**Kick-off: 40 mm dual-rotor server fan**

Our 1U server is cooled by a row of small fans, and one failed fan must not shut it down. We need a dual-rotor fan: two axial rotors, one behind the other in one body, each with its own motor and plug.

**Fit**
- Body within 40 x 40 x 56 mm. The leads may leave on one side.
- At both ends, four 3.5 mm holes on a 32 mm square, for push pins or M3 screws and nuts.
- Two plugs for 3-pin 2.54 mm headers: 1 ground, 2 +12 V, 3 tachometer with two pulses a turn.
- At most 100 g with leads.

**Performance at 12 V**
- At least 11 l/s in free air and 300 Pa with the outlet shut.
- With either rotor stopped, the other still moves air.
- At most 25 W for the whole fan, over a supply of 10.8 to 12.6 V.
- Each rotor starts by itself at 10.8 V, however the fan lies.
- At most 70 dB(A) at 1 m. Disk drives sit nearby, so at most 3 mm/s rms of vibration, hung free.

**Duty and environment**
- Runs without a break in air of -10 to 70 °C. It is replaced, never serviced.
- A 20 N thumb push on either hub does no harm.
- Frame and rotors to UL 94 V-0.

**Making**
- 500,000 fans a year.
- The maker is a small-motor factory with one motor line. Both rotors must use one type of motor, with one winding set-up and one type of circuit board.
- Nobody on the line has time to orient parts by eye. A part that must sit one way round may fit only that way.

## Design

**What 300 Pa asks of two small rotors**

The motor fills the middle of the channel, so the blades work between a hub of 11.15 mm radius and tips of 18.3 mm. At 15,000 rpm the mean blade speed is 23 m/s, and ρU² is 1.2 × 23² ≈ 640 Pa. One rotor would have to turn 0.47 of that into pressure, which is a lot for a short axial blade row. With the second at 12,500 rpm (19 m/s, 450 Pa), the pair needs 0.28.

The second rotor can turn with the first or against it. At 150 Pa the first leaves a swirl of 150 / (1.2 × 23) ≈ 5 m/s. Turning the same way, the second would meet the air at 14 m/s; turning against it, at 25 m/s, and it also straightens the flow. They counter-rotate.

**One motor, two directions**

The line can build only one motor. If both motors faced the same way, one would need a reversed drive. I stand them base to base at mid-length instead. Each turns the same way about its own axis, so they turn against each other. Both boards are the same, with one program; a solder jumper (the boards are drawn without their parts) selects the outlet's lower speed.

A one-piece 56 mm frame would bury both motor bases and leave no open face for the leads. Two 28 mm frames let each half run on test before they are joined. Each has three struts that meet the other's and form vanes 9.4 mm deep. One strut has a groove in the joint face, 1.4 mm wide and 3.8 mm deep, for three 1.2 mm leads. Four pairs of ribs narrow it to 1.0 mm or less, so a pull on the leads doesn't reach their solder.

**Blades that leave a plain two-part mould**

The inlet has five blades of 65° and the outlet four of 68°, of the other hand. They cover 325° and 272°, so no blade overlaps the next and the mould opens straight along the axis. Unequal counts set the blade tones further apart: 5 × 250 = 1,250 Hz and 4 × 208 = 833 Hz. The blades stay at least 4 mm from the struts.

The frame's bore widens outward by 0.6° for release, which makes the tip gap 0.45 to 0.6 mm inside the barrel. It is wider where the blades reach into the bell mouth.

**A motor that starts itself**

A three-phase motor starts from anywhere, but needs six switches instead of four on a 21.6 mm board. I choose a single-phase motor: four teeth, four coils of 30 turns in series, and a four-pole ring magnet outside. It has dead points, so the pole faces are eccentric. The air gap narrows from 0.6 to 0.25 mm across each pole, and the rotor parks to one side of the dead point.

The slots are only 2.65 mm deep radially. Moulded walls of 0.8 mm on both sides would leave 1.05 mm for copper; 0.19 mm film leaves 2.27 mm. Film lines the slots, and moulded insulators cover the core's ends.

The magnet sits in a steel cup whose 1 mm wall returns the flux at an estimated 1.7 T. Six vents through cup and hub let the fan's own pressure push air through the winding.

**Bearings for continuous running**

Sleeve bearings are cheaper in space, but lose oil in warm, non-stop duty. Each rotor has two shielded 2 x 5 x 2.5 mm ball bearings, 12.5 mm apart, in one turned brass tube. A spring of about 2 N pushes the rotor outward, and an E-clip on the shaft pulls against the other inner ring, so both bearings are preloaded. A 0.2 mm shim holds the clip off the bearing's face.

Under a thumb the hub's boss lands on the tube after 0.4 mm. The cup's rim is then still 1.8 mm above the board's surface.

**Keeping the motor from rocking**

The motor stands on its base like a mast. All struts are 4.7 mm deep and reach the central boss at full depth; the lead strut forks round the leads' window. With frames of cold PBT I estimate the lowest rocking mode at 17,300 rpm, 15% above running speed. A quarter less stiffness brings it down to 17,300 × √0.75 ≈ 15,000 rpm, which is running speed, and glass-filled PBT loses more than that by 70 °C. The frames are therefore PPS with 40% glass. I count on 12 GPa for it at 70 °C, against 10 GPa for cold PBT, so the mode in hot air is about 17,300 × √1.2 ≈ 19,000 rpm, 26% above running speed.

Each rotor is balanced in two planes to G6.3, with putty in the nose pockets and on the ledge under the magnet. A 16 g rotor in a 78 g fan then gives 6.3 × 16 / 78 ≈ 1.3 mm/s peak, or about 1.3 mm/s rms for the two together. Rocking can add to this: a mode 26% above running speed can magnify the inlet rotor's share up to 1 / (1 − 1/1.26²) ≈ 2.7 times, which may use up the 3 mm/s allowed. The free-hung fan's response must be worked out before release; if it is too high, the rotors need a finer grade than G6.3.

**Materials and processes at 500,000 a year**

- **Frames:** PPS with 40% glass, which costs more than PBT but stays stiff when hot, moulded round the bearing tube, with slides between the flanges. Each has roughly 7 cm³, so a pair in die-cast zinc would take some 90 g of the 100 g allowed.
- **Impellers:** flame-retardant PBT with 30% glass, moulded over cup and shaft. Resin through six holes in the cup carries the torque.
- **Cup:** drawn from 1 mm steel, pierced and zinc plated. The inside corner radius of 2 mm suits drawing and also stops and centres the magnet.
- **Core:** 23 sheets of 0.35 mm electrical steel, locked together in the die by half-sheared pegs. A pierced sheet ends each stack.
- **Shaft and tube:** hardened, ground stainless steel; brass turned from bar.
- **Insulators:** moulded, the lower one round its two terminal pins.

Bearings, clips, shims, magnets, film, wire, rivets, putty, leads and connector parts are bought.

**Building it one way round**

1. Mould each frame round its tube.
2. Fit insulators and film to the core, then wind it. Two off-centre pegs on each insulator prevent a flipped core.
3. Solder on the board and leads. Glue the stator to the tube, where a lug on the base keys the board, and lay the leads in the strut.
4. Mould the impeller over cup and shaft, glue in the magnet and balance.
5. Glue in the bearings, add spring and rotor, then fit shim and clip from the base side.
6. Run each half. Join them on two pegs with four push rivets, which need no thread in the 2.5 mm flanges.
7. Fit sleeves, plugs and label, and test.

**Check against the brief**

- **Size:** met at nominal size, with no margin, so moulding tolerances must all lie on the minus side. The outer flanges are 40 mm square, the length is 2 × 28 = 56 mm, and the label lies inside the square.
- **Mounting and plugs:** met. Each end has four 3.5 mm holes on a 32 mm square, and each plug three ways at 2.54 mm. A seat 5.6 mm across flats behind each hole takes an M3 nut. The magnet's four poles give two tachometer pulses a turn.
- **Mass:** met by estimate, 78 g plus a few grams of leads.
- **Free air:** to be tested. Mean blade pitch gives 77 mm × 250/s × 702 mm² ≈ 13.5 l/s for the inlet and 75 mm × 208/s × 702 mm² ≈ 11 l/s for the outlet, before losses and the swirl between them. The outlet's figure leaves nothing for losses, so unless the swirl makes them up, its blades need more pitch or speed.
- **300 Pa:** to be tested.
- **One rotor stopped:** met in layout, as the drives are separate; the remaining flow is to be tested.
- **Power:** to be tested. The rating is 1.82 A × 12 V = 21.8 W. If the speed rose with the supply, 12.6 V would take about 21.8 × 1.05³ ≈ 25.2 W, which is over the limit. The boards' program must therefore hold both speeds from 12 to 12.6 V, by switching the coils on for less of each turn, to keep the power near 21.8 W. That control isn't in the model yet.
- **Starting at 10.8 V:** to be tested.
- **Noise, vibration, and continuous running at -10 to 70 °C:** to be tested. With PBT frames I would expect to miss the vibration limit in hot air; the PPS frames keep the rocking mode an estimated 26% above running speed there.
- **20 N push:** met for a central push at rest. The boss lands on a ring 5.4 to 5.7 mm across, at about 8 MPa; counted as cantilevers, the plain struts bend at about 11 MPa. Both resins bear over 50 MPa at 70 °C. A push on the hub's edge also loads the bearings sideways; that, and a push on a turning rotor, are to be tested.
- **V-0:** met if both resin grades are listed V-0 at the thinnest walls, which are under 1 mm.
- **One motor:** met. The jumper and the leads are the only differences.
- **One way round:** met for core, insulators and frames. The label sticks on either way up, which does no harm: the arrows for air and rotor are moulded in the inlet frame. Missed as drawn for the terminal pins, knurled at one end only but equally thick at both, and for the board: its two pin holes are symmetrical, so only its parts and, later, its keyway stop it going on upside down. The pins need a knurl at each end. One pin and its hole must move to another radius, and a mandrel through core and board must centre the board for soldering, as two pins alone would also take it upside down and off centre.

Two more weak spots stay open. At 10.8 V I estimate 3.3 mN·m of torque against a need of up to 3.3, so the fan may lose speed on a low supply. The brief sets flow and pressure at 12 V only, so the buyer has yet to say whether that is allowed; if not, the coils need fewer turns of thicker wire. The 26% rocking margin also depends on resin stiffness, so it needs a test on hot frames; if they prove softer, the struts must be wider.

design.py (build123d, millimetres) builds the pieces and their assembly, and ends with product, the parts list, where each made piece names the folder of its shop programs. Its other words: bodies: what moves as one, the first standing still; joins: how the copies of a body hold; joints: a tree, each at 0 in the pose drawn; flexible: thin and springy; cables: drawn only; order: each copy with the way it comes from, and how far; show: about six seconds of the product at work; part_of: the larger machine; yearly: how many are made in a year; spec: the ratings, loads, sizes and flows of such a product; tools: tool points with their payload.

FILE: design.py
"""40 x 40 x 56 counter-rotating server fan, 12 V 1.82 A.

Two fans stand base to base. The pieces of each are drawn along z, from the joint (z = 0) to
the outer flange. Both motors turn the same way about their own z, and so against each other.
"""
from math import copysign, cos, hypot, pi, radians, sin, sqrt, tan

from build123d import *


DRAFT = 0.6
SLOPE = tan(radians(DRAFT))

# Frames. Both outer flanges mate to the standard "fan 40"
SIZE, LENGTH, CORNER_R = 40, 28, 3
HOLE_PITCH, HOLE_D, HOLE_BOSS_D, HOLE_BOSS_DRAFT = 32, 3.5, 5.2, 8
NUT_SEAT = 5.6  # across flats, behind each hole: takes an ISO 4032 M3 nut, a screw's head or a push pin
FLANGE, JOINT_FLANGE = 4, 2.5
BARREL_R, PAD_W, PAD_SIZE = 20, 12, 39.7
RIDGE_AT, RIDGE_L, RIDGE_H, RIDGE_LUG = 15.5, 2.5, 0.6, 2.5
BORE_R = 18.65
BELL_Z, BELL_R, BELL_CURVE = 23.5, 23.7, 7
MOUTH = 38.1  # leaves a rim thick enough to fill
BELL_BACK_Z, BELL_BACK_R = 21, 21.7
HAUNCH_Z, HAUNCH_R = 5.5, 21.3
MOUTH_CORNER = [(MOUTH / 2, 3.5), (16, 11), (10.3, MOUTH / 2)]
LEAD_WINDOW = [(19, 7.2), (19, 13.7), (16.8, 11.4)]  # takes one motor's three leads side by side
SLIT_AT, SLIT_W = 11.5, 1.1
ARROW = [(1, -0.4), (4, -0.4), (4, -1.1), (6, 0), (4, 1.1), (4, 0.4), (1, 0.4)]
ARROWS_AT, ARROW_DEPTH = (2, PAD_SIZE / 2, 21), 0.15  # the ways of air and rotor, sunk in the inlet's top pad
BASE_R, BASE_H, RIM_WALL, FLOOR_Z, FLOOR, BOSS_R = 11, 4.7, 1.1, 2, 1.2, 4.7  # motor base
RELIEF_W, RELIEF_DEPTH = 2.2, 0.8  # in the boss, under the terminal pins' solder
STRUTS, STRUT_W, LEAD_STRUT_W, LEAD_ANGLE = 3, 2.4, 3.4, 30
FORK_T, CLIP_ROOM = 1.5, 7.2  # the lead strut's two ribs, and the room that all ribs leave round the shaft's clip
GROOVE_W, GROOVE_H, DROP_R, DROP_W = 1.4, 3.8, 6.3, 6.4  # the leads' way through base and strut
GRIP_AT, GRIPS, GRIP_PITCH, GRIP_W, GRIP_RIB_R = 16.5, 4, 2, 1, 0.6  # pairs of ribs that bite the leads and take a pull off their solder
KEY_W, KEY_R, KEY_ANGLE = 1.4, 10, 170  # lug that sets the stator's angle
PEGS, PEG_D, PEG_L = [(-17.6, 11.2), (11.2, -17.6)], 1.8, 1.4  # register between the frames
RIVET_HOLE_D, RIVET_D, RIVET_L, RIVET_HEAD_D, RIVET_HEAD, RIVET_SPREAD_D = 2.7, 2.6, 7.2, 5, 1.5, 3.5  # push rivet 2.6 x 7.2
LABEL_L, LABEL_W, LABEL_T, LABEL_CORNER = 23.5, 10.5, 0.1, 0.6

# Bearing stack: 2 x 5 x 2.5 ball bearings and a DIN 6799 clip
BEARING_BORE, BEARING_D, BEARING_W, INNER_RING_D, OUTER_RING_BORE = 2, 5, 2.5, 2.9, 4.2
TUBE_D, TUBE_BORE, TUBE_L, TUBE_CHAMFER, TOP_SEAT = 6.2, 4.3, 17.5, 0.2, 5
SEAT_D = BEARING_D + 0.02  # room for retaining compound
SHAFT_D = BEARING_BORE - 0.01  # the inner rings slide, so that the spring preloads both bearings
COLLAR_D, COLLAR_AT, COLLAR_L = 7, 0.6, 1.2
RACE_W, RACE_DEPTH = 0.8, 0.15
SHIM_D, SHIM_T = 3, 0.2  # keeps the turning clip off the standing outer ring
CLIP_GROOVE_D, CLIP_D, CLIP_T, CLIP_GROOVE_W = 1.5, 4, 0.4, 0.45
SHAFT_Z, SHAFT_L, SHAFT_CHAMFER, SHAFT_HEAD_D, SHAFT_HEAD = 0.6, 22.5, 0.2, 2.6, 2
SPRING_WIRE, SPRING_D, SPRING_COILS, SPRING_L, SPRING_FREE = 0.3, 2.7, 3, 2.9, 4.1  # the shaft centres it on the inner ring
CLIP_AT = FLOOR_Z - SHIM_T - CLIP_T - SHAFT_Z
SPRING_Z = FLOOR_Z + TUBE_L - TOP_SEAT + BEARING_W

# Stator: four poles, 30 turns in five layers on each
BOARD_Z, BOARD_T, BOARD_D, BOARD_BORE = 5, 0.8, 21.6, 6.35
LEAD_PADS, LEAD_HOLE_D = [(7.9, 2.2), (7.9, 0), (7.9, -2.2)], 0.8  # ground, +12 V, tachometer
POLES, STATOR_ANGLE, SHEETS, SHEET_T = 4, 135, 23, 0.35  # the die counts the sheets to the stack's height, within half a sheet
STACK_BORE, YOKE_R, SHOE_R, TOOTH_W, SLOT_OPENING, SLOT_CORNER = 6.26, 4.3, 6.95, 2.4, 1.4, 0.4
POLE_R = (7.6, 7.85, 7.95)  # the air gap narrows across each pole, so the rotor parks 7 degrees past its dead point
DIMPLE_R, DIMPLE_D, DIMPLE_H, DIMPLE_TIGHT = 5.2, 0.9, 0.2, 0.02  # half-sheared pegs that lock each sheet into the next
INDEX_AT, INDEX_D, INDEX_PEG_D, INDEX_PEG_L = (7, 0.35), 0.9, 0.8, 1.2  # off each tooth's middle: the stack fits one way up only
LINER, LINER_SHORT, LINER_OPENING = 0.19, 0.2, 2.4  # film lines the slots, as a moulded wall would take half the copper's room
END_PLATE, NECK_BORE, NECK_H, CHEEK_R, CHEEK_H = 0.8, 6.4, 4.1, 7.7, 2.4
PIN_D, PIN_L, PIN_R, PIN_CHAMFER, PIN_FLOOR, LUG_D = 0.8, 4.6, 4.4, 0.1, 0.8, 1.8
COIL_T, WIRE_D, WRAP_AT = 1.7, 0.33, 3.3  # 0.3 wire with its enamel
SLOT_ANGLE = 180 / POLES
PIN_ANGLES = (-SLOT_ANGLE, SLOT_ANGLE)
STACK_H = SHEETS * SHEET_T
STACK_Z = BOARD_Z + BOARD_T + NECK_H
COIL_R = (YOKE_R + LINER, SHOE_R - LINER)
COIL_MID = sum(COIL_R) / 2
COIL_W = TOOTH_W + 2 * LINER

# Rotors
CUP_D, CUP_T, CUP_H, CUP_CORNER, ROTOR_Z = 20, 1, 14.2, 2, 8  # the wall carries the magnet's flux at 1.7 T
CUP_HOLE_D, STAKES, STAKE_D, STAKE_R = 4.4, 6, 1.8, 6
VENTS, VENT_D, VENT_R = 6, 1.6, 4  # through the well's floor: the fan's own pressure drives air through the stator
MAGNET_D, MAGNET_BORE, MAGNET_H = 17.96, 16.4, 10.8
PUTTY_T, PUTTY_H, PUTTY_ARC = 0.7, 0.6, 25  # a usual dab; the balancing machine gives each one's size and angle
HUB_R, HUB_TOP, SHOULDER_Z, NOSE_R, NOSE_ROUND = 11.15, 26.3, 20.5, 9.8, 1.4
WELL_D, WELL_FLOOR, SHAFT_BOSS_D = 10, 1, 5.6
STOP_D = 5.8  # a pressed rotor lands with this boss on the bearing tube, clear of the board
POCKETS, POCKET_R, POCKET_WEB, POCKET_DEPTH = 8, (6.5, 8.2), 1.3, 3.1
TIP_R, BLADE_ROOT, BLADE_SKEW, CAMBER = 18.3, 8.6, 3.6, 0.5
BLADE_T, BLADE_EDGE, BLADE_NOSE, BLADE_LAND = 1.2, 0.9, 0.3, 0.45
# count, degrees spanned, first blade's angle, z of the leading and trailing edge at root and tip
INLET_BLADES = (5, 65, -7, (23.5, 25.4), (9.8, 11.4))
OUTLET_BLADES = (4, 68, 0, (9.5, 9.5), (23.5, 24))  # the other hand
CUP_TOP = ROTOR_Z + CUP_H
CUP_BORE = CUP_D - 2 * CUP_T
MAGNET_SEAT = CUP_CORNER - sqrt(CUP_CORNER ** 2 - (CUP_CORNER - (CUP_BORE - MAGNET_D) / 2) ** 2)  # the cup's corner stops and centres it
MAGNET_Z = CUP_TOP - CUP_T - MAGNET_SEAT - MAGNET_H

# Leads: 26 AWG in heat-shrink sleeves. The housings mate to the 3-pin 2.54 mm fan header: 1 ground, 2 +12 V, 3 tachometer
LEAD_D, SLEEVE_D = 1.2, 2.9
PLUG_W, PLUG_T, PLUG_L, PLUG_PITCH, CONTACT_AT, CONTACT_L = 8.1, 4.85, 12.8, 2.54, 0.9, 10


def polar(r, angle):
    return r * cos(radians(angle)), r * sin(radians(angle))


def revolved(*points):
    """The solid swept by an (r, z) outline about z."""
    with BuildPart() as solid:
        with BuildSketch(Plane.XZ):
            Polygon(*points, align=None)
        revolve(axis=Axis.Z)
    return solid.part


def ring(bore, outside, height):
    return revolved((bore / 2, 0), (outside / 2, 0), (outside / 2, height), (bore / 2, height))


def lead_angle(front):
    """Where the leads leave a frame whose label side lies at x = front * 20."""
    return 90 - front * (90 - LEAD_ANGLE)


def air_passage(front):
    """The bore and its bell mouth, which the flange's rim and four bosses cut short."""
    half, throat = MOUTH / 2, (BORE_R + SLOPE * BELL_Z, BELL_Z)
    with BuildPart() as air:
        with BuildSketch(Plane.XZ):
            with BuildLine():
                Polyline((BELL_R, LENGTH), (0, LENGTH), (0, 0), (BORE_R, 0), throat)
                RadiusArc(throat, (BELL_R, LENGTH), BELL_CURVE)
            make_face()
        revolve(axis=Axis.Z)
        with BuildSketch(Plane.XY.offset(LENGTH)):
            outline = [(half, -half), *MOUTH_CORNER, (-half, half), (-half, -half)]
            Polygon(*[(front * x, y) for x, y in outline[::front]], align=None)
        extrude(amount=-LENGTH, taper=DRAFT, mode=Mode.INTERSECT)
        with BuildSketch(Plane.XY.offset(LENGTH)):
            with GridLocations(HOLE_PITCH, HOLE_PITCH, 2, 2):
                Circle(HOLE_BOSS_D / 2)
        extrude(amount=BELL_Z - LENGTH, taper=-HOLE_BOSS_DRAFT, mode=Mode.SUBTRACT)
    return air.part


def motor_base():
    """Base, boss and struts, with the lead strut along x. The board stands clear of the floor, open to the air."""
    # Every strut reaches the boss at its full depth, so that the motor's rocking resonance lies above its speed
    rim, floor_top, lean = BASE_R - RIM_WALL, FLOOR_Z + FLOOR, SLOPE * BASE_H
    collar, outward = FLOOR_Z + COLLAR_AT, (Align.MIN, Align.CENTER)
    with BuildPart() as base:
        for k in range(STRUTS):  # the plain struts run on to the boss as ribs
            start = BOSS_R - 0.5 if k else BASE_R - 0.6
            with BuildSketch(Plane.YZ.rotated((0, 0, k * 360 / STRUTS)).offset(start)):
                Trapezoid(STRUT_W if k else LEAD_STRUT_W, BASE_H, 88, align=(Align.CENTER, Align.MIN))
            extrude(amount=BORE_R + 0.5 - start)
        with BuildSketch(Plane.XY.offset(floor_top)):  # the lead strut forks round the leads' window
            Circle(BASE_R)
            Rectangle(BASE_R, DROP_W + 2 * FORK_T, align=outward, mode=Mode.INTERSECT)
            Circle(CLIP_ROOM / 2, mode=Mode.SUBTRACT)
        extrude(amount=BASE_H - floor_top, taper=DRAFT)
        add(revolved((TUBE_D / 2, 0), (BASE_R + lean, 0), (BASE_R, floor_top),
                     (BOSS_R + lean, floor_top), (BOSS_R, BOARD_Z), (TUBE_D / 2, BOARD_Z), (TUBE_D / 2, collar + COLLAR_L),
                     (COLLAR_D / 2, collar + COLLAR_L), (COLLAR_D / 2, collar), (TUBE_D / 2, collar)))
        with BuildSketch(Plane.XY.offset(FLOOR_Z)):  # cored out under the floor, between the ribs
            Circle(rim - lean)
            with Locations(*[Rot(0, 0, k * 360 / STRUTS) for k in range(1, STRUTS)]):
                Rectangle(BASE_R, STRUT_W, align=outward, mode=Mode.SUBTRACT)
            with Locations((-FORK_T, 0)), GridLocations(0, DROP_W + FORK_T, 1, 2):  # the fork's ribs run into the other two
                Rectangle(BASE_R + FORK_T, FORK_T, align=outward, mode=Mode.SUBTRACT)
            Circle(CLIP_ROOM / 2)
        extrude(amount=-FLOOR_Z, taper=-DRAFT, mode=Mode.SUBTRACT)
        with Locations(*[Rot(0, 0, STATOR_ANGLE + angle) * Pos(PIN_R, 0, BOARD_Z) for angle in PIN_ANGLES]):
            Box(PIN_R, RELIEF_W, 2 * RELIEF_DEPTH, mode=Mode.SUBTRACT)
        with Locations(Rot(0, 0, KEY_ANGLE) * Pos(KEY_R, 0, floor_top)):
            Box(0.9, KEY_W, BOARD_Z + BOARD_T - floor_top, align=(Align.MIN, Align.CENTER, Align.MIN))
        with BuildSketch(Plane.XY.offset(FLOOR_Z)):
            Circle(rim - 0.2)
            with Locations((DROP_R, 0)):
                Rectangle(BASE_R, DROP_W, align=outward, mode=Mode.INTERSECT)
        extrude(amount=BASE_H - FLOOR_Z, taper=-DRAFT, mode=Mode.SUBTRACT)
    return base.part


def lead_groove():
    with BuildPart() as groove:
        with BuildSketch(Plane.YZ.offset(DROP_R + 1)):
            Trapezoid(GROOVE_W + 0.1, GROOVE_H, 89.2, align=(Align.CENTER, Align.MIN))
        extrude(amount=SIZE / 2)
        with Locations((GRIP_AT, 0)), GridLocations(GRIP_PITCH, GRIP_W + 2 * GRIP_RIB_R, GRIPS, 2):
            Cone(GRIP_RIB_R, GRIP_RIB_R + 0.05, GROOVE_H, align=(Align.CENTER, Align.CENTER, Align.MIN), mode=Mode.SUBTRACT)
    return groove.part


def joint_window(front):
    """Where the groove ends: the leads can turn here and run along the barrel, inside the fan's square."""
    with BuildPart() as window:
        with BuildSketch():
            Polygon(*[(front * x, y) for x, y in LEAD_WINDOW[::front]], align=None)
        extrude(amount=JOINT_FLANGE, taper=DRAFT)
    return window.part


def flange_holes(front):
    """Mounting holes, and the lead window with its slit, in the outer flange."""
    with BuildPart() as holes:
        with BuildSketch(Plane.XY.offset(LENGTH - FLANGE)):
            Polygon(*[(front * x, y) for x, y in LEAD_WINDOW[::front]], align=None)
            with Locations((front * (SIZE / 2 - 0.5), SLIT_AT)):
                Rectangle(2, SLIT_W)
        extrude(amount=FLANGE, taper=-DRAFT)
        with Locations((0, 0, LENGTH)), GridLocations(HOLE_PITCH, HOLE_PITCH, 2, 2):
            Cylinder(HOLE_D / 2, FLANGE, align=(Align.CENTER, Align.CENTER, Align.MAX))
    return holes.part


def frame_outside(front):
    """Flanges, barrel, pads and ridge, still solid. The ridge's step faces the inlet on both frames."""
    back, far = LENGTH - FLANGE, SIZE * 0.75
    step = RIDGE_AT if front < 0 else LENGTH - RIDGE_AT
    foot = step + front * RIDGE_L
    ridge = [(BARREL_R, foot), (BARREL_R + RIDGE_H, step), (BARREL_R, step)][::-front]
    with BuildPart() as body:
        add(revolved((0, 0), (far, 0), (far, JOINT_FLANGE - SLOPE * (far - HAUNCH_R)), (HAUNCH_R, JOINT_FLANGE),
                     (BARREL_R, HAUNCH_Z), *ridge, (BARREL_R, BELL_BACK_Z), (BELL_BACK_R, back), (0, back)))
        with BuildSketch(Plane.XY.offset(JOINT_FLANGE)):  # room for the rivets' heads
            with GridLocations(HOLE_PITCH, HOLE_PITCH, 2, 2):
                Circle(RIVET_HEAD_D / 2 + 0.1)
        extrude(amount=HAUNCH_Z - JOINT_FLANGE, mode=Mode.SUBTRACT)
        with BuildSketch():
            Rectangle(SIZE, PAD_W)
            Rectangle(PAD_W, SIZE)
        extrude(amount=back)
        with Locations((front * (SIZE / 2 - 1.2), PAD_W / 2, (step + foot) / 2)):
            Box(2.4, 2 * RIDGE_LUG, RIDGE_L)
        with BuildSketch():
            RectangleRounded(PAD_SIZE, PAD_SIZE, CORNER_R)
        extrude(amount=back, mode=Mode.INTERSECT)
        with BuildSketch(Plane.XY.offset(BELL_BACK_Z)):
            with PolarLocations(HOLE_PITCH / sqrt(2), 4, 45):
                RegularPolygon(NUT_SEAT / 2, 6, major_radius=False, rotation=30)
        extrude(amount=back - BELL_BACK_Z, mode=Mode.SUBTRACT)
        low, high, apex = (Vector(p) for p in LEAD_WINDOW)
        outline = [low, Vector(SIZE / 2 + 1, low.Y), apex + (high - apex) * 2, apex]
        for start, end in ((JOINT_FLANGE, HAUNCH_Z), (BELL_BACK_Z, back)):  # the lead windows run out through haunch and bell
            with BuildSketch(Plane.XY.offset(start)):
                Polygon(*[(front * p.X, p.Y) for p in outline[::front]], align=None)
            extrude(amount=end - start, mode=Mode.SUBTRACT)
        if front < 0:
            with BuildSketch(*[Plane(ARROWS_AT, x_dir=way, z_dir=(0, 1, 0)) for way in ((0, 0, -1), (-1, 0, 0))]):
                Polygon(*ARROW, align=None)
            extrude(amount=-ARROW_DEPTH, taper=46, mode=Mode.SUBTRACT)
        with BuildSketch(Plane.XY.offset(back)):
            RectangleRounded(SIZE, SIZE, CORNER_R)
        extrude(amount=FLANGE)
        add(revolved((BELL_BACK_R, back), (far, back), (far, back + SLOPE * (far - BELL_BACK_R))), mode=Mode.SUBTRACT)
    return body.part


def frame(front):
    turn = Rot(0, 0, lead_angle(front))
    with BuildPart() as part:
        add(frame_outside(front))
        add([air_passage(front), flange_holes(front), joint_window(front)], mode=Mode.SUBTRACT)
        add(turn * motor_base())
        add(turn * lead_groove(), mode=Mode.SUBTRACT)
        with GridLocations(HOLE_PITCH, HOLE_PITCH, 2, 2):
            Cylinder(RIVET_HOLE_D / 2, 2 * JOINT_FLANGE, mode=Mode.SUBTRACT)
        with Locations(*[(front * x, y) for x, y in PEGS]):
            if front < 0:
                Cone(PEG_D / 2 - 0.2, PEG_D / 2, PEG_L, align=(Align.CENTER, Align.CENTER, Align.MAX))
            else:
                Cylinder(PEG_D / 2 + 0.1, 2 * (PEG_L + 0.2), mode=Mode.SUBTRACT)
    return part.part


def make_inlet_frame():
    return frame(-1)


def make_outlet_frame():
    return frame(1)


def blade_plane(blades, k, s):
    """The upright plane through blade k at s, from 0 (leading edge) to 1 (trailing edge)."""
    count, span, first = blades[:3]
    return Plane.XZ.rotated((0, 0, first + k * 360 / count - span * s)).offset(-BLADE_SKEW)


def blade_line(blades, s, u):
    """Height of the camber surface, and half the blade's thickness along z, at u across that plane."""
    span, lead, trail = blades[1], blades[3], blades[4]
    root, tip = ((r * r - BLADE_SKEW ** 2) ** 0.5 for r in (HUB_R, TIP_R))
    start, end = (z[0] + (z[1] - z[0]) * (u - root) / (tip - root) for z in (lead, trail))
    slope = (end - start) * (1 - CAMBER + 2 * CAMBER * s) / (radians(span) * hypot(u, BLADE_SKEW))
    thickness = BLADE_EDGE + (BLADE_T - BLADE_EDGE) * sin(pi * s)
    return start + (end - start) * s * (1 - CAMBER + CAMBER * s), thickness * hypot(1, slope) / 2


def blade_set(blades):
    stations, across = [k / 8 for k in range(9)], (BLADE_ROOT, TIP_R)
    with BuildPart() as blade:
        for s in stations:
            (z0, t0), (z1, t1) = (blade_line(blades, s, u) for u in across)
            with BuildSketch(blade_plane(blades, 0, s)):
                Polygon((across[0], z0 - t0), (across[1], z1 - t1), (across[1], z1 + t1), (across[0], z0 + t0), align=None)
        loft()
        nose = blade.faces().filter_by(blade_plane(blades, 0, 0))[0]
        fillet(nose.edges().sort_by(SortBy.LENGTH)[-2:], BLADE_NOSE)
        edge, way = blade_plane(blades, 0, 1), copysign(1, z0 - blade_line(blades, 0, across[0])[0])
        root, tip = (edge.from_local_coords((u, z + way * (t - BLADE_LAND))) for u, z, t in zip(across, (z0, z1), (t0, t1)))
        split(bisect_by=Plane(root, z_dir=(tip - root).cross(edge.z_dir) * way))  # a land, not a feather, at the trailing edge
        add(revolved((0, 0), (TIP_R, 0), (TIP_R, LENGTH), (0, LENGTH)), mode=Mode.INTERSECT)
    return [Rot(0, 0, k * 360 / blades[0]) * blade.part for k in range(blades[0])]


def under_blades(blades, reach, bottom):
    """All that lies under the blades' camber surfaces, and under the ramps that link them."""
    inner, land = BLADE_ROOT + 0.2, 0.01

    def section(k, s):
        with BuildSketch(blade_plane(blades, k, s)) as cut:
            Polygon((inner, bottom), (reach, bottom), *[(u, blade_line(blades, s, u)[0]) for u in (reach, inner)], align=None)
        return cut.sketch.face().outer_wire()

    pitch = [Solid.make_loft([section(0, (1 + 2 * land) * k / 8 - land) for k in range(9)]),
             Solid.make_loft([section(0, 1 + land), section(-1, -land)], ruled=True)]
    solids = [Rot(0, 0, k * 360 / blades[0]) * solid for k in range(blades[0]) for solid in pitch]
    return solids[0] + solids[1:]


def hub_waist():
    """Under the blades the hub is drafted toward its open end."""
    return revolved((0, ROTOR_Z), (HUB_R - SLOPE * (HUB_TOP - ROTOR_Z), ROTOR_Z), (HUB_R, HUB_TOP), (0, HUB_TOP))


def cup_outside():
    with BuildPart() as cup:
        Cylinder(CUP_D / 2, CUP_H, align=(Align.CENTER, Align.CENTER, Align.MIN))
        fillet(cup.edges().sort_by(Axis.Z)[-1], CUP_CORNER + CUP_T)
    return cup.part

def hub_outside():
    well_z = CUP_TOP + WELL_FLOOR
    with BuildPart() as hub:
        with BuildSketch(Plane.XZ) as outline:
            Polygon((0, ROTOR_Z), (HUB_R + SLOPE * (SHOULDER_Z - ROTOR_Z), ROTOR_Z), (HUB_R, SHOULDER_Z), (NOSE_R, HUB_TOP),
                    (0, HUB_TOP), align=None)
            fillet(outline.vertices().sort_by_distance((NOSE_R, HUB_TOP))[0], NOSE_ROUND)
            fillet(outline.vertices().sort_by_distance((HUB_R, SHOULDER_Z))[0], HUB_R)
        revolve(axis=Axis.Z)
        boss_top = SHAFT_Z + SHAFT_L + WELL_FLOOR
        add(revolved((0, HUB_TOP), (0, boss_top), (SHAFT_BOSS_D / 2 - 0.8, boss_top), (SHAFT_BOSS_D / 2, well_z),
                     (WELL_D / 2 - 0.1, well_z), (WELL_D / 2, HUB_TOP)), mode=Mode.SUBTRACT)
        with BuildSketch(Plane.XY.offset(HUB_TOP)) as pockets:  # for balancing putty
            Circle(POCKET_R[1])
            Circle(POCKET_R[0], mode=Mode.SUBTRACT)
            with PolarLocations(POCKET_R[0], POCKETS):
                Rectangle(POCKET_R[0], POCKET_WEB, mode=Mode.SUBTRACT)
            fillet(pockets.vertices(), 0.3)
        extrude(amount=-POCKET_DEPTH, taper=1, mode=Mode.SUBTRACT)
    return hub.part


def hub_inside():
    """The room inside the hub and its vents, less the shaft's boss and the stakes that key the hub to the cup."""
    boss_z, under_cup = SPRING_Z + SPRING_L, CUP_TOP - CUP_T
    with BuildPart() as room:
        add(Pos(0, 0, ROTOR_Z) * cup_outside())
        add(revolved((0, boss_z), (STOP_D / 2 - 0.05, boss_z), (STOP_D / 2, under_cup), (CUP_HOLE_D / 2, under_cup),
                     (CUP_HOLE_D / 2, CUP_TOP), (0, CUP_TOP)), mode=Mode.SUBTRACT)
        with Locations((0, 0, CUP_TOP - CUP_T / 2)), PolarLocations(STAKE_R, STAKES, 180 / STAKES):
            Cylinder(STAKE_D / 2, CUP_T, mode=Mode.SUBTRACT)
        with Locations((0, 0, CUP_TOP)), PolarLocations(VENT_R, VENTS):
            Cylinder(VENT_D / 2, 3 * WELL_FLOOR)
    return room.part


def impeller(blades):
    with BuildPart() as part:
        add(hub_outside())
        add(under := under_blades(blades, HUB_R + 2, 0), mode=Mode.SUBTRACT)
        add(under & hub_waist())
        add(blade_set(blades))
        add([hub_inside(), Pos(0, 0, SHAFT_Z) * make_shaft()], mode=Mode.SUBTRACT)
    return part.part


def make_inlet_impeller():
    return impeller(INLET_BLADES)


def make_outlet_impeller():
    return impeller(OUTLET_BLADES)


def make_rotor_cup():
    with BuildPart() as cup:
        add(cup_outside())
        offset(amount=-CUP_T, openings=cup.faces().sort_by(Axis.Z)[0])
        with Locations((0, 0, CUP_H)):
            Hole(CUP_HOLE_D / 2)
            with PolarLocations(STAKE_R, STAKES, 180 / STAKES):
                Hole(STAKE_D / 2)
            with PolarLocations(VENT_R, VENTS):
                Hole(VENT_D / 2)
    return cup.part


def make_shaft():
    with BuildPart() as shaft:
        Cylinder(SHAFT_D / 2, SHAFT_L, align=(Align.CENTER, Align.CENTER, Align.MIN))
        with Locations((0, 0, SHAFT_L - SHAFT_HEAD / 2)):  # knurled, anchors the shaft in the hub
            Cylinder(SHAFT_HEAD_D / 2, SHAFT_HEAD)
        ends = shaft.edges().filter_by(GeomType.CIRCLE).sort_by(Axis.Z)
        chamfer([ends[0], ends[-1]], SHAFT_CHAMFER)
        add(Pos(0, 0, CLIP_AT) * ring(CLIP_GROOVE_D, SHAFT_D, CLIP_GROOVE_W), mode=Mode.SUBTRACT)
    return shaft.part


def make_bearing_tube():
    with BuildPart() as tube:
        add(ring(TUBE_BORE, TUBE_D, TUBE_L))
        add(Pos(0, 0, COLLAR_AT) * ring(TUBE_BORE, COLLAR_D, COLLAR_L))  # knurled
        with Locations((0, 0, BEARING_W - TOP_SEAT / 2), (0, 0, TUBE_L - TOP_SEAT / 2)):
            Cylinder(SEAT_D / 2, TOP_SEAT, mode=Mode.SUBTRACT)
        ends = tube.edges().filter_by(GeomType.CIRCLE).group_by(Axis.Z)
        chamfer(ends[-1] + ends[0].sort_by(SortBy.RADIUS)[:1], TUBE_CHAMFER)
    return tube.part


def ball_track(play):
    return Pos(0, 0, (BEARING_W - RACE_W) / 2 + play) * ring(INNER_RING_D - 2 * (RACE_DEPTH - play), OUTER_RING_BORE, RACE_W - 2 * play)


def make_inner_ring():
    with BuildPart() as inner:
        add(ring(BEARING_BORE, INNER_RING_D, BEARING_W))
        add(ball_track(0), mode=Mode.SUBTRACT)
    return inner.part


def make_outer_ring():
    with BuildPart() as outer:
        add(ring(OUTER_RING_BORE, BEARING_D, BEARING_W))
        add([Pos(0, 0, 0.2) * ring(INNER_RING_D + 0.1, BEARING_D, BEARING_W - 0.4), ball_track(0.03)])
    return outer.part


def make_shim():
    return ring(BEARING_BORE, SHIM_D, SHIM_T)


def make_clip():
    with BuildPart() as clip:
        with BuildSketch():
            Circle(CLIP_D / 2)
            Circle(CLIP_GROOVE_D / 2, mode=Mode.SUBTRACT)
            Rectangle(CLIP_D, 0.85 * CLIP_GROOVE_D, align=(Align.MIN, Align.CENTER), mode=Mode.SUBTRACT)
        extrude(amount=CLIP_T)
    return clip.part


def make_spring():
    return ring(SPRING_D - 2 * SPRING_WIRE, SPRING_D, SPRING_L)


def make_magnet():
    return ring(MAGNET_BORE, MAGNET_D, MAGNET_H)


def make_putty():
    with BuildPart() as putty:
        with BuildSketch(Plane.XZ.rotated((0, 0, -PUTTY_ARC / 2))):
            with Locations((CUP_BORE / 2, 0)):
                Rectangle(PUTTY_T, PUTTY_H, align=(Align.MAX, Align.MIN))
        revolve(axis=Axis.Z, revolution_arc=PUTTY_ARC)
    return putty.part


def stator_slots(play, opening):
    """The four winding slots, made smaller by play, each with its opening."""
    with BuildSketch() as slots:
        Circle(SHOE_R - play)
        Circle(YOKE_R + play, mode=Mode.SUBTRACT)
        with PolarLocations(YOKE_R, POLES):
            Rectangle(SHOE_R, TOOTH_W + 2 * play, mode=Mode.SUBTRACT)
        fillet(slots.vertices(), SLOT_CORNER - play)
        if opening:
            with PolarLocations(POLE_R[1], POLES, SLOT_ANGLE):
                Rectangle(2.4, opening)
    return slots.sketch


def pole_faces():
    with BuildSketch() as outline:
        with BuildLine():
            for k in range(POLES):
                arc = [polar(r, (2 * k + n - 1) * SLOT_ANGLE) for n, r in enumerate(POLE_R)]
                ThreePointArc(*arc)
                Line(arc[-1], polar(POLE_R[0], (2 * k + 1) * SLOT_ANGLE))
        make_face()
    return outline.sketch


def sheet_outline():
    with BuildSketch() as outline:
        add(pole_faces())
        add(stator_slots(0, SLOT_OPENING), mode=Mode.SUBTRACT)
        Circle(STACK_BORE / 2, mode=Mode.SUBTRACT)
        with PolarLocations(0, POLES), Locations(INDEX_AT):
            Circle(INDEX_D / 2, mode=Mode.SUBTRACT)
    return outline.sketch


def make_lamination():
    with BuildPart() as sheet:
        extrude(sheet_outline(), amount=SHEET_T, dir=(0, 0, 1))
        with PolarLocations(DIMPLE_R, POLES):
            Cylinder(DIMPLE_D / 2, 2 * DIMPLE_H, mode=Mode.SUBTRACT)
            with Locations((0, 0, SHEET_T + DIMPLE_H / 2)):
                Cylinder((DIMPLE_D + DIMPLE_TIGHT) / 2, DIMPLE_H)
    return sheet.part


def make_end_lamination():
    """Pierced in place of the dimples, it parts one stack from the next in the die."""
    with BuildPart() as sheet:
        extrude(sheet_outline(), amount=SHEET_T, dir=(0, 0, 1))
        with PolarLocations(DIMPLE_R, POLES):
            Hole(DIMPLE_D / 2)
    return sheet.part


def make_slot_liner():
    with BuildPart() as liner:
        with BuildSketch():
            add(stator_slots(0, 0).faces().sort_by_distance(polar(SHOE_R, SLOT_ANGLE))[0])
            add(stator_slots(LINER, 0), mode=Mode.SUBTRACT)
            with PolarLocations(SHOE_R, 1, SLOT_ANGLE):
                Rectangle(2, LINER_OPENING, mode=Mode.SUBTRACT)
        extrude(amount=STACK_H - LINER_SHORT, dir=(0, 0, 1))
    return liner.part


def coil_room():
    """The room between an insulator's neck and cheeks, over and beside its teeth."""
    (inner, outer), lean = COIL_R, SLOPE * NECK_H
    with BuildPart() as room:
        add(revolved((inner, 0), (outer, 0), (outer + lean, NECK_H), (inner - lean, NECK_H)))
        with PolarLocations(0, POLES // 2, angular_range=180):
            Box(2 * SHOE_R, COIL_W, 2 * END_PLATE, mode=Mode.SUBTRACT)
        with BuildSketch():
            with PolarLocations(SHOE_R, POLES, SLOT_ANGLE):
                Rectangle(3, LINER_OPENING)
        extrude(amount=NECK_H, taper=-DRAFT)
    return room.part


def insulator(neck_h, hand):
    """z = 0 lies on the stack and shuts the liners in; two pegs reach down into opposite index holes."""
    with BuildPart() as part:
        add(revolved((NECK_BORE / 2, 0), (CHEEK_R, 0), (CHEEK_R - 0.05, CHEEK_H), (COIL_MID, CHEEK_H), (COIL_MID - 0.1, neck_h),
                     (NECK_BORE / 2 + 0.1, neck_h)))
        add(coil_room(), mode=Mode.SUBTRACT)
        with PolarLocations(0, 2), Locations((INDEX_AT[0], hand * INDEX_AT[1])):
            Cone(INDEX_PEG_D / 2 - 0.02, INDEX_PEG_D / 2, INDEX_PEG_L, align=(Align.CENTER, Align.CENTER, Align.MAX))
    return part.part


def make_upper_insulator():
    return insulator(CHEEK_H, 1)


def make_lower_insulator():
    """Half of its neck stands on the board. The other half carries the pins, which stand free of it to be soldered."""
    with BuildPart() as part:
        add(insulator(NECK_H, -1))
        with Locations((0, 0, CHEEK_H)):
            Box(CHEEK_R, 2 * CHEEK_R, NECK_H, align=(Align.MIN, Align.CENTER, Align.MIN), mode=Mode.SUBTRACT)
        with Locations(*[polar(PIN_R, angle) for angle in PIN_ANGLES]):
            Cylinder(LUG_D / 2, CHEEK_H, align=(Align.CENTER, Align.CENTER, Align.MIN))
            add(Pos(0, 0, PIN_FLOOR) * make_terminal_pin(), mode=Mode.SUBTRACT)
    return part.part


def make_winding():
    """Four coils in series, wound in turn left and right, about the middle of the stack."""
    (inner, outer), height = COIL_R, STACK_H + 2 * END_PLATE
    top = height / 2 + COIL_T - 0.6 * WIRE_D
    with BuildPart() as coil:
        with BuildSketch(Plane.YZ):
            RectangleRounded(COIL_W + 2 * COIL_T, height + 2 * COIL_T, COIL_T)
            Rectangle(COIL_W, height, mode=Mode.SUBTRACT)
        extrude(amount=SHOE_R)
        add(Pos(0, 0, -height) * ring(2 * inner, 2 * outer, 2 * height), mode=Mode.INTERSECT)
        with PolarLocations(COIL_MID, POLES, SLOT_ANGLE):  # the needle's way stays free
            Box(SHOE_R, LUG_D, 2 * height, mode=Mode.SUBTRACT)
    with BuildPart() as winding:
        with PolarLocations(0, POLES):
            add(coil.part)
        with BuildSketch(Plane.XZ):  # from coil to coil
            with Locations((inner + 0.6 * WIRE_D, top)):
                Circle(WIRE_D / 2)
        revolve(axis=Axis.Z, revolution_arc=360 - 360 / POLES)
        for angle in PIN_ANGLES:  # each end is wrapped round its pin
            pin, onto = Vector(*polar(PIN_R, angle), -STACK_H / 2 - WRAP_AT), Vector(*polar(outer - 2 * WIRE_D, angle - SLOT_ANGLE), -top)
            way = (onto - pin).normalized()
            add(Pos(pin) * Pos(0, 0, -WIRE_D) * ring(PIN_D, PIN_D + 2 * WIRE_D, 2 * WIRE_D))
            with BuildSketch(Plane(pin + way * (PIN_D + WIRE_D) / 2, z_dir=way)):
                Circle(WIRE_D / 2)
            extrude(amount=(onto - pin).length - PIN_D)
    return winding.part


def make_terminal_pin():
    """Knurled at z = 0, where the insulator holds it."""
    with BuildPart() as pin:
        Cylinder(PIN_D / 2, PIN_L, align=(Align.CENTER, Align.CENTER, Align.MIN))
        chamfer(pin.edges().filter_by(GeomType.CIRCLE), PIN_CHAMFER)
    return pin.part


def make_board():
    with BuildPart() as board:
        with BuildSketch():
            Circle(BOARD_D / 2)
            Circle(BOARD_BORE / 2, mode=Mode.SUBTRACT)
            with Locations(Rot(0, 0, KEY_ANGLE) * Pos(BOARD_D / 2, 0)):
                RectangleRounded(BOARD_D - 2 * KEY_R + 0.6, KEY_W + 0.4, 0.5, mode=Mode.SUBTRACT)
            with Locations(*LEAD_PADS):
                Circle(LEAD_HOLE_D / 2, mode=Mode.SUBTRACT)
            with Locations(*[polar(PIN_R, STATOR_ANGLE + angle) for angle in PIN_ANGLES]):
                Circle(PIN_D / 2 + 0.1, mode=Mode.SUBTRACT)
        extrude(amount=BOARD_T)
    return board.part


def make_rivet():
    grip, r = 2 * JOINT_FLANGE, RIVET_D / 2
    with BuildPart() as rivet:
        add(revolved((0, -RIVET_HEAD), (RIVET_HEAD_D / 2, -RIVET_HEAD), (RIVET_HEAD_D / 2, 0), (r, 0), (r, grip),
                     (RIVET_SPREAD_D / 2, grip), (RIVET_SPREAD_D / 2, grip + 1), (r, RIVET_L), (0, RIVET_L)))
        fillet(rivet.edges().sort_by(Axis.Z)[0], 0.8)
        with Locations((0, 0, 1)):
            Box(0.9, RIVET_HEAD_D, RIVET_L, align=(Align.CENTER, Align.CENTER, Align.MIN), mode=Mode.SUBTRACT)
    return rivet.part


def make_label():
    with BuildPart() as label:
        with BuildSketch():
            RectangleRounded(LABEL_L, LABEL_W, LABEL_CORNER)
        extrude(amount=LABEL_T)
    return label.part


def make_plug():
    """z = 0 is the mating face; the leads enter at -z."""
    down = (Align.CENTER, Align.CENTER, Align.MAX)
    with BuildPart() as plug:
        Box(PLUG_W, PLUG_T, PLUG_L, align=down)
        with Locations((PLUG_W / 2 - 0.4, -PLUG_T / 2 - 0.6, 0)):  # polarising rib
            Box(0.8, 1.2, 4, align=down)
        with BuildSketch(Plane.YZ):  # friction ramp
            Polygon((-PLUG_T / 2, -0.5), (-PLUG_T / 2 - 0.7, -1.8), (-PLUG_T / 2, -2.6), align=None)
        extrude(amount=PLUG_PITCH, both=True)
        with GridLocations(PLUG_PITCH, 0, 3, 1):
            with Locations((0, 0, -CONTACT_AT)):
                Box(1.9, 3.2, PLUG_L, align=down, mode=Mode.SUBTRACT)
            with Locations((0, PLUG_T / 2, -2.5)):  # window for the contact's barb
                Box(1.1, 2, 3.5, align=down, mode=Mode.SUBTRACT)
        with BuildSketch():
            with Locations((0, -0.5)), GridLocations(PLUG_PITCH, 0, 3, 1):
                Rectangle(1.2, 1.2)
        extrude(amount=-CONTACT_AT, taper=15, mode=Mode.SUBTRACT)
    return plug.part


def make_contact():
    with BuildPart() as contact:
        with BuildSketch(Plane.YZ):
            with BuildLine():  # back strip, crimp barrel, spring leaf and barb
                Polyline((1.6, 0), (0.3, 0), (-0.5, -2.4), (0.2, -4.6), (0.45, -4.5), (-0.2, -2.4), (0.5, -0.25), (1.35, -0.25),
                         (1.35, -6.5), (-0.7, -6.5), (-0.7, -CONTACT_L), (1.6, -CONTACT_L), close=True)
            make_face()
        extrude(amount=0.9, both=True)
        with BuildSketch(Plane.YZ):
            Polygon((1.6, -2.6), (1.6, -5.05), (2.1, -5.05), align=None)
        extrude(amount=0.45, both=True)
    return contact.part


# Places: the inlet lies toward +x, the label toward -y
AXIS = Vector(0, 0, SIZE / 2)
INLET = Plane(AXIS, x_dir=(0, 1, 0), z_dir=(1, 0, 0)).location
OUTLET = Plane(AXIS, x_dir=(0, -1, 0), z_dir=(-1, 0, 0)).location
HALVES = (INLET, OUTLET)
MOTORS = (INLET * Rot(0, 0, lead_angle(-1)), OUTLET * Rot(0, 0, lead_angle(1)))
STATORS = [motor * Pos(0, 0, STACK_Z) * Rot(0, 0, STATOR_ANGLE) for motor in MOTORS]
PLUGS = (Plane((15.4, -30.5, 53.4), x_dir=(0.75, 0.27, -0.62), z_dir=(0.66, -0.44, 0.607)).location,
         Plane((18.9, -20, 49.2), x_dir=(0.56, 0.57, -0.6), z_dir=(0.83, -0.37, 0.423)).location)
BEARINGS = [half * Pos(0, 0, z) for half in HALVES for z in (FLOOR_Z, SPRING_Z - BEARING_W)]
CONTACTS = [plug * Pos((2 - way) * PLUG_PITCH, 0, -CONTACT_AT) for plug in PLUGS for way in (1, 2, 3)]
# Two balancing planes: a pocket in the nose, and the ledge between the magnet and the cup's rim
DABS = (Rot(0, 0, 180 / POCKETS) * Pos(POCKET_R[1] - CUP_BORE / 2 - 0.1, 0, HUB_TOP - POCKET_DEPTH),
        Rot(0, 0, 180 + 180 / POCKETS) * Pos(0, 0, MAGNET_Z - PUTTY_H))

# Each harness: its way from the frame to the sleeve, through the sleeve, and on to the plug
HARNESSES = (
    ([(7, -22.5, 35.5), (7, -22.5, 39.5), (2, -19.5, 42.5), (-4, -12.5, 44)],
     [(-6.3, -5.5, 47), (-2, -1, 47.5), (5.5, 0, 48), (14, -3, 47), (20.5, -9, 43.5), (22.3, -15.5, 40.5), (20.5, -20.5, 37.5),
      (15.5, -24, 35), (10.5, -25.5, 33.2)],
     [(5.5, -25.5, 34), (1.2, -23, 36.5), (-1, -20, 40.5)]),
    ([(4, -22.5, 35), (4.5, -23.5, 39.5), (0.3, -22, 43), (-4.7, -16, 44.7)],
     [(-6.7, -11, 45.7), (-3, -6, 46.7), (2.7, -3, 46.7), (11.5, -4.5, 46), (18.5, -9, 43.3), (21.5, -14.5, 39), (20.2, -20.5, 35),
      (14.5, -23, 31.8), (10.2, -24.5, 30.3)],
     [(4.7, -24.3, 31), (0.5, -22, 34), (-2, -20.8, 38.5), (-1.5, -16, 42)]))
LOOP_UP = Vector(0.2, -0.7, 0.7)
# colour, depth in the strut's groove and angle in the bundle of ground, +12 V and tachometer
LEADS = ((("black", 3.15, 270), ("red", 1.9, 30), ("yellow", 0.65, 150)), (("green", 0.65, 325), ("orange", 1.9, 205), ("blue", 3.15, 85)))
BUNDLE_R, TWISTS = 0.72, (0, 65)


def course(points):
    """Each point with the direction of a smooth curve through them."""
    points = [Vector(p) for p in points]
    return [(p, (points[min(k + 1, len(points) - 1)] - points[max(k - 1, 0)]).normalized()) for k, p in enumerate(points)]


def cable(d, finish, stations):
    return {"d": d, "finish": finish, "through": [["frame", tuple(p), tuple(way)] for p, way in stations]}


def harness(n):
    """Three leads from a board's pads, through the strut and a sleeve, to their contacts."""
    before, sleeve, after = HARNESSES[n]
    motor, middle = Plane(MOTORS[n]), course(before + sleeve + after)
    sleeved = middle[len(before):-len(after)]
    cables = [cable(SLEEVE_D, "black rubber", sleeved)]
    for pad, contact, (colour, depth, angle) in zip(LEAD_PADS, CONTACTS[3 * n:], LEADS[n]):
        stations = [(motor.from_local_coords((*pad, BOARD_Z)), -motor.z_dir)]
        stations += [(motor.from_local_coords((r, 0, depth)), motor.x_dir) for r in (BASE_R - RIM_WALL, BORE_R + 3.5)]
        for k, (p, way) in enumerate(middle):
            side = way.cross(LOOP_UP).normalized()
            across, up = polar(BUNDLE_R, angle + TWISTS[n] * min(max((k - len(before)) / len(sleeve), 0), 1))
            spread = 1.6 if k < len(before) and TWISTS[n] else 1
            stations.append((p + side * across * spread + side.cross(way) * up, way))
        barrel = Plane(contact)
        stations += [(barrel.from_local_coords((0, 0.4, -z)), barrel.z_dir) for z in (PLUG_L, CONTACT_L)]
        cables.append(cable(LEAD_D, f"{colour} plastic", stations))
    return cables

if __name__ == "__main__":
    tube, inner_ring, outer_ring, clip, spring = make_bearing_tube(), make_inner_ring(), make_outer_ring(), make_clip(), make_spring()
    shaft, cup, magnet, board, pin = make_shaft(), make_rotor_cup(), make_magnet(), make_board(), make_terminal_pin()
    lamination, lower, upper, winding = make_lamination(), make_lower_insulator(), make_upper_insulator(), make_winding()
    end_lamination, liner, shim, putty = make_end_lamination(), make_slot_liner(), make_shim(), make_putty()
    rivet, plug, contact = make_rivet(), make_plug(), make_contact()
    assembly = Compound(children=[
        INLET * make_inlet_frame(),  # Inlet frame-1
        OUTLET * make_outlet_frame(),  # Outlet frame-1
        INLET * make_inlet_impeller(),  # Inlet impeller-1
        OUTLET * make_outlet_impeller(),  # Outlet impeller-1
        *[half * Pos(0, 0, ROTOR_Z) * cup for half in HALVES],  # Rotor cup
        *[half * Pos(0, 0, MAGNET_Z) * magnet for half in HALVES],  # Magnet
        *[half * dab * putty for half in HALVES for dab in DABS],  # Balancing putty
        *[half * Pos(0, 0, SHAFT_Z) * shaft for half in HALVES],  # Shaft
        *[half * Pos(0, 0, SPRING_Z) * spring for half in HALVES],  # Preload spring
        *[half * Pos(0, 0, FLOOR_Z - SHIM_T) * shim for half in HALVES],  # Shim
        *[motor * Pos(0, 0, SHAFT_Z + CLIP_AT) * clip for motor in MOTORS],  # Clip
        *[half * Pos(0, 0, FLOOR_Z) * tube for half in HALVES],  # Bearing tube
        *[place * inner_ring for place in BEARINGS],  # Bearing inner ring
        *[place * outer_ring for place in BEARINGS],  # Bearing outer ring
        *[stator * Pos(0, 0, k * SHEET_T) * lamination for stator in STATORS for k in range(SHEETS - 1)],  # Lamination
        *[stator * Pos(0, 0, STACK_H - SHEET_T) * end_lamination for stator in STATORS],  # End lamination
        *[stator * Pos(0, 0, LINER_SHORT / 2) * slot * liner for stator in STATORS for slot in PolarLocations(0, POLES)],  # Slot liner
        *[stator * Rot(180, 0, 0) * lower for stator in STATORS],  # Lower insulator
        *[stator * Pos(0, 0, STACK_H) * upper for stator in STATORS],  # Upper insulator
        *[stator * Pos(0, 0, STACK_H / 2) * winding for stator in STATORS],  # Winding
        *[stator * Pos(*polar(PIN_R, angle), -PIN_FLOOR) * Rot(180, 0, 0) * pin for stator in STATORS for angle in PIN_ANGLES],  # Terminal pin
        *[motor * Pos(0, 0, BOARD_Z) * board for motor in MOTORS],  # Driver board
        *[INLET * Pos(0, 0, -JOINT_FLANGE) * corner * rivet for corner in GridLocations(HOLE_PITCH, HOLE_PITCH, 2, 2)],  # Snap rivet
        Pos(0, -PAD_SIZE / 2, SIZE / 2) * Rot(90, 0, 0) * make_label(),  # Label-1
        *[place * plug for place in PLUGS],  # Plug housing
        *[place * contact for place in CONTACTS],  # Crimp contact
    ])


def sheets(n):
    return [f"Lamination-{(n - 1) * (SHEETS - 1) + k}" for k in range(1, SHEETS)] + [f"End lamination-{n}"]


def liners(n):
    return [f"Slot liner-{(n - 1) * POLES + k + 1}" for k in range(POLES)]


def half_joins(n, name):
    frame, impeller, tube, board = f"{name} frame-1", f"{name} impeller-1", f"Bearing tube-{n}", f"Driver board-{n}"
    pair, stack = (2 * n - 1, 2 * n), sheets(n)
    return [[frame, tube, "overmould"], [impeller, f"Rotor cup-{n}", "overmould"], [impeller, f"Shaft-{n}", "overmould"],
            [f"Magnet-{n}", f"Rotor cup-{n}", "glue"], [f"Clip-{n}", f"Shaft-{n}", "snap"], ["Label-1", frame, "glue"],
            *[[f"Balancing putty-{k}", seat, "glue"] for k, seat in zip(pair, (impeller, f"Rotor cup-{n}"))],
            *[[f"Bearing outer ring-{k}", tube, "glue"] for k in pair],
            *[[sheet, tube, "glue"] for sheet in stack], *[[a, b, "press"] for a, b in zip(stack, stack[1:])],
            *[[f"Winding-{n}", under, "tie"] for under in (f"Lower insulator-{n}", f"Upper insulator-{n}", *liners(n))],
            *[[f"Lower insulator-{n}", f"Terminal pin-{k}", "overmould"] for k in pair],
            *[[f"Terminal pin-{k}", other, "solder"] for k in pair for other in (board, f"Winding-{n}")]]


def put(copies, way, travel):
    return {"put": copies, "from": tuple(way), "travel": travel}


def half_steps(n, name):
    """Builds one fan: stator and rotor aside, then both into the frame."""
    # Frame, lower insulator and impeller are moulded round their inserts, not put on them
    # The sheets are pressed into each other in the blanking die, and leave it as one core
    # The finished rotor is balanced in two planes to ISO 21940 G6.3: 0.03 g mm in each
    out, pair, stack = Plane(HALVES[n - 1]).z_dir, (2 * n - 1, 2 * n), sheets(n)
    lower, upper = ([f"Bearing {ring} ring-{k}" for ring in ("inner", "outer")] for k in pair)
    return [{"put": [f"Bearing tube-{n}"]}, put([f"{name} frame-1"], out, 30),
            {"group": f"{name} stator", "steps": [
                {"group": f"{name} core", "steps": [{"put": stack[:1]}, *[put([sheet], out, 2) for sheet in stack[1:]]]}, {"put": [f"@{name} core"]},
                {"group": f"{name} bobbin", "steps": [{"put": [f"Terminal pin-{k}" for k in pair]}, put([f"Lower insulator-{n}"], out, 6)]},
                put([f"@{name} bobbin"], -out, 6), put(liners(n), out, 10), put([f"Upper insulator-{n}"], out, 6),
                {"put": [f"Winding-{n}"], "in_place": "wound"}, put([f"Driver board-{n}"], -out, 4)]},
            put([f"@{name} stator"], out, LENGTH), put(lower, -out, 6), put(upper, out, 16), put([f"Preload spring-{n}"], out, 14),
            {"group": f"{name} rotor", "steps": [
                {"put": [f"Rotor cup-{n}"]}, put([f"Shaft-{n}"], -out, 18), put([f"{name} impeller-1"], out, 20),
                put([f"Magnet-{n}"], -out, 20), *[put([f"Balancing putty-{k}"], way, 5) for k, way in zip(pair, (out, -out))]]},
            put([f"@{name} rotor"], out, LENGTH + 2), put([f"Shim-{n}"], -out, 4),
            {"put": [f"Clip-{n}"], "path": [tuple(-Plane(MOTORS[n - 1]).x_dir * 3.2), tuple(-out * 4)]}]


def rivet_steps():
    """Each rivet comes in sideways between the barrel's ridge and the flange, then goes home along the axis."""
    corners = [(INLET * corner).position - AXIS for corner in GridLocations(HOLE_PITCH, HOLE_PITCH, 2, 2)]
    return [{"put": [rivet], "path": [(-RIVET_L - 0.5, 0, 0), tuple(corner / 2)]} for rivet, corner in zip(RIVETS, corners)]


def plug_steps(n):
    way = Plane(PLUGS[n - 1]).z_dir
    return [{"group": f"plug {n}", "steps": [{"put": [f"Plug housing-{n}"]},
                                             put([f"Crimp contact-{3 * n - k}" for k in range(3)], -way, PLUG_L)]},
            put([f"@plug {n}"], way, 15)]


def rotor(n, name):
    return [f"{name} impeller-1", *[f"{piece}-{n}" for piece in ("Rotor cup", "Magnet", "Shaft", "Preload spring", "Shim", "Clip")],
            *[f"{piece}-{k}" for piece in ("Bearing inner ring", "Balancing putty") for k in (2 * n - 1, 2 * n)]]


BLACK, RESIN, NYLON = "#1b1b1e plastic", "PBT-GF30 V0", "PA6 V0"
FRAME_RESIN = "PPS-GF40 V0"  # stays stiff in hot air, which keeps the motor's rocking resonance above its speed
BEARING = {"bought": "ball bearing MR52ZZ 2 x 5 x 2.5", "material": "bearing steel 100Cr6", "finish": "steel"}
RIVETS = [f"Snap rivet-{k + 1}" for k in range(4)]
product = {
    "name": "counter-rotating server fan 40 x 56, 12 V 21.8 W 26.8 CFM 374 Pa",
    "yearly": 500000,
    "part_of": "1U server",
    "pieces": {
        "Inlet frame": {"folder": "inlet_frame", "material": FRAME_RESIN, "finish": BLACK},
        "Outlet frame": {"folder": "outlet_frame", "material": FRAME_RESIN, "finish": BLACK},
        "Inlet impeller": {"folder": "inlet_impeller", "material": RESIN, "finish": BLACK},
        "Outlet impeller": {"folder": "outlet_impeller", "material": RESIN, "finish": BLACK},
        "Rotor cup": {"folder": "rotor_cup", "material": "steel DC01", "finish": "zinc steel"},
        "Shaft": {"folder": "shaft", "material": "stainless steel 420", "finish": "stainless steel"},
        "Preload spring": {"folder": "preload_spring", "material": "stainless steel 304", "finish": "stainless steel"},
        "Bearing tube": {"folder": "bearing_tube", "material": "brass C360", "finish": "brass"},
        "Lamination": {"folder": "lamination", "material": "electrical steel M270-35A", "finish": "steel"},
        "End lamination": {"folder": "end_lamination", "material": "electrical steel M270-35A", "finish": "steel"},
        "Lower insulator": {"folder": "lower_insulator", "material": RESIN, "finish": "#e8e2cf plastic"},
        "Upper insulator": {"folder": "upper_insulator", "material": RESIN, "finish": "#e8e2cf plastic"},
        "Terminal pin": {"folder": "terminal_pin", "material": "brass C260", "finish": "tin"},
        "Driver board": {"folder": "driver_board", "material": "FR4", "finish": "green plastic"},
        "Label": {"folder": "label", "material": "PET", "finish": "white plastic"},
        "Bearing inner ring": BEARING,
        "Bearing outer ring": BEARING,
        "Clip": {"bought": "DIN6799 1.5"},
        "Shim": {"bought": "bearing shim ring 2 x 3 x 0.2", "material": "stainless steel 304", "finish": "stainless steel"},
        "Magnet": {"bought": "bonded NdFeB ring magnet 17.96 x 16.4 x 10.8, Br 0.56 T, 150 C, 4 radial poles with 30 degree transitions",
                   "material": "bonded NdFeB", "finish": "dark grey paint", "grams": 2.6},
        "Balancing putty": {"bought": "epoxy balancing compound", "material": "epoxy", "finish": "dark grey plastic", "grams": 0.004},
        # Only film and wire are bought, on reels; the winding line folds the film into the slots and winds the wire
        "Slot liner": {"bought": "motor slot insulation, aramid-faced polyester film 0.19, class 155", "material": "PET", "finish": "white plastic",
                       "flexible": True},
        "Winding": {"bought": "enamelled copper wire 0.3, class 155, 4 x 30 turns, 0.9 ohm", "material": "copper", "finish": "copper", "grams": 2.3},
        "Snap rivet": {"bought": "nylon snap rivet with push pin 2.6 x 7.2, grip 4.6 to 5.5", "material": "PA6", "finish": BLACK, "flexible": True},
        "Plug housing": {"bought": "connector plug housing 2510, 3 ways at 2.54", "material": NYLON, "finish": "white plastic"},
        "Crimp contact": {"bought": "crimp terminal 2510, 26 AWG, 3 A", "material": "phosphor bronze", "finish": "tin", "flexible": True},
    },
    "bodies": {"frame": ["Inlet frame-1"], "inlet rotor": rotor(1, "Inlet"), "outlet rotor": rotor(2, "Outlet")},
    # A rivet's legs are spread behind the flange by its pin, and clamp both frames
    "joins": [*half_joins(1, "Inlet"), *half_joins(2, "Outlet"), *[[rivet, "Inlet frame-1", "snap"] for rivet in RIVETS],
              *[[f"Crimp contact-{k + 1}", f"Plug housing-{k // 3 + 1}", "snap"] for k in range(6)]],
    "joints": [{"name": name, "type": "hinge", "on": "frame", "moves": name, "at": tuple(AXIS), "axis": tuple(Plane(half).z_dir)}
               for name, half in zip(("inlet rotor", "outlet rotor"), HALVES)],
    "cables": harness(0) + harness(1),
    "order": [*half_steps(1, "Inlet"), {"group": "outlet fan", "steps": half_steps(2, "Outlet")}, put(["@outlet fan"], (-1, 0, 0), 10),
              *rivet_steps(), put(["Label-1"], (0, -1, 0), 5), *plug_steps(2), *plug_steps(1)],
    "show": [{"move": {"inlet rotor": 2160, "outlet rotor": 1800}, "seconds": 6, "steady": True}],
    "spec": {"volts": 12, "watts": 21.8, "rpm": 15000, "celsius": [-10, 70], "ambient": 70,
             "mates": [["Inlet frame-1", "fan 40"], ["Outlet frame-1", "fan 40"]],
             "swap": {"pull": [0, 0, 1], "grip": "Inlet frame-1", "tools": True},  # the server's push pins or screws hold it
             "air": {"in": [1, 0, 0], "watts": 120, "rise": 15}},
}
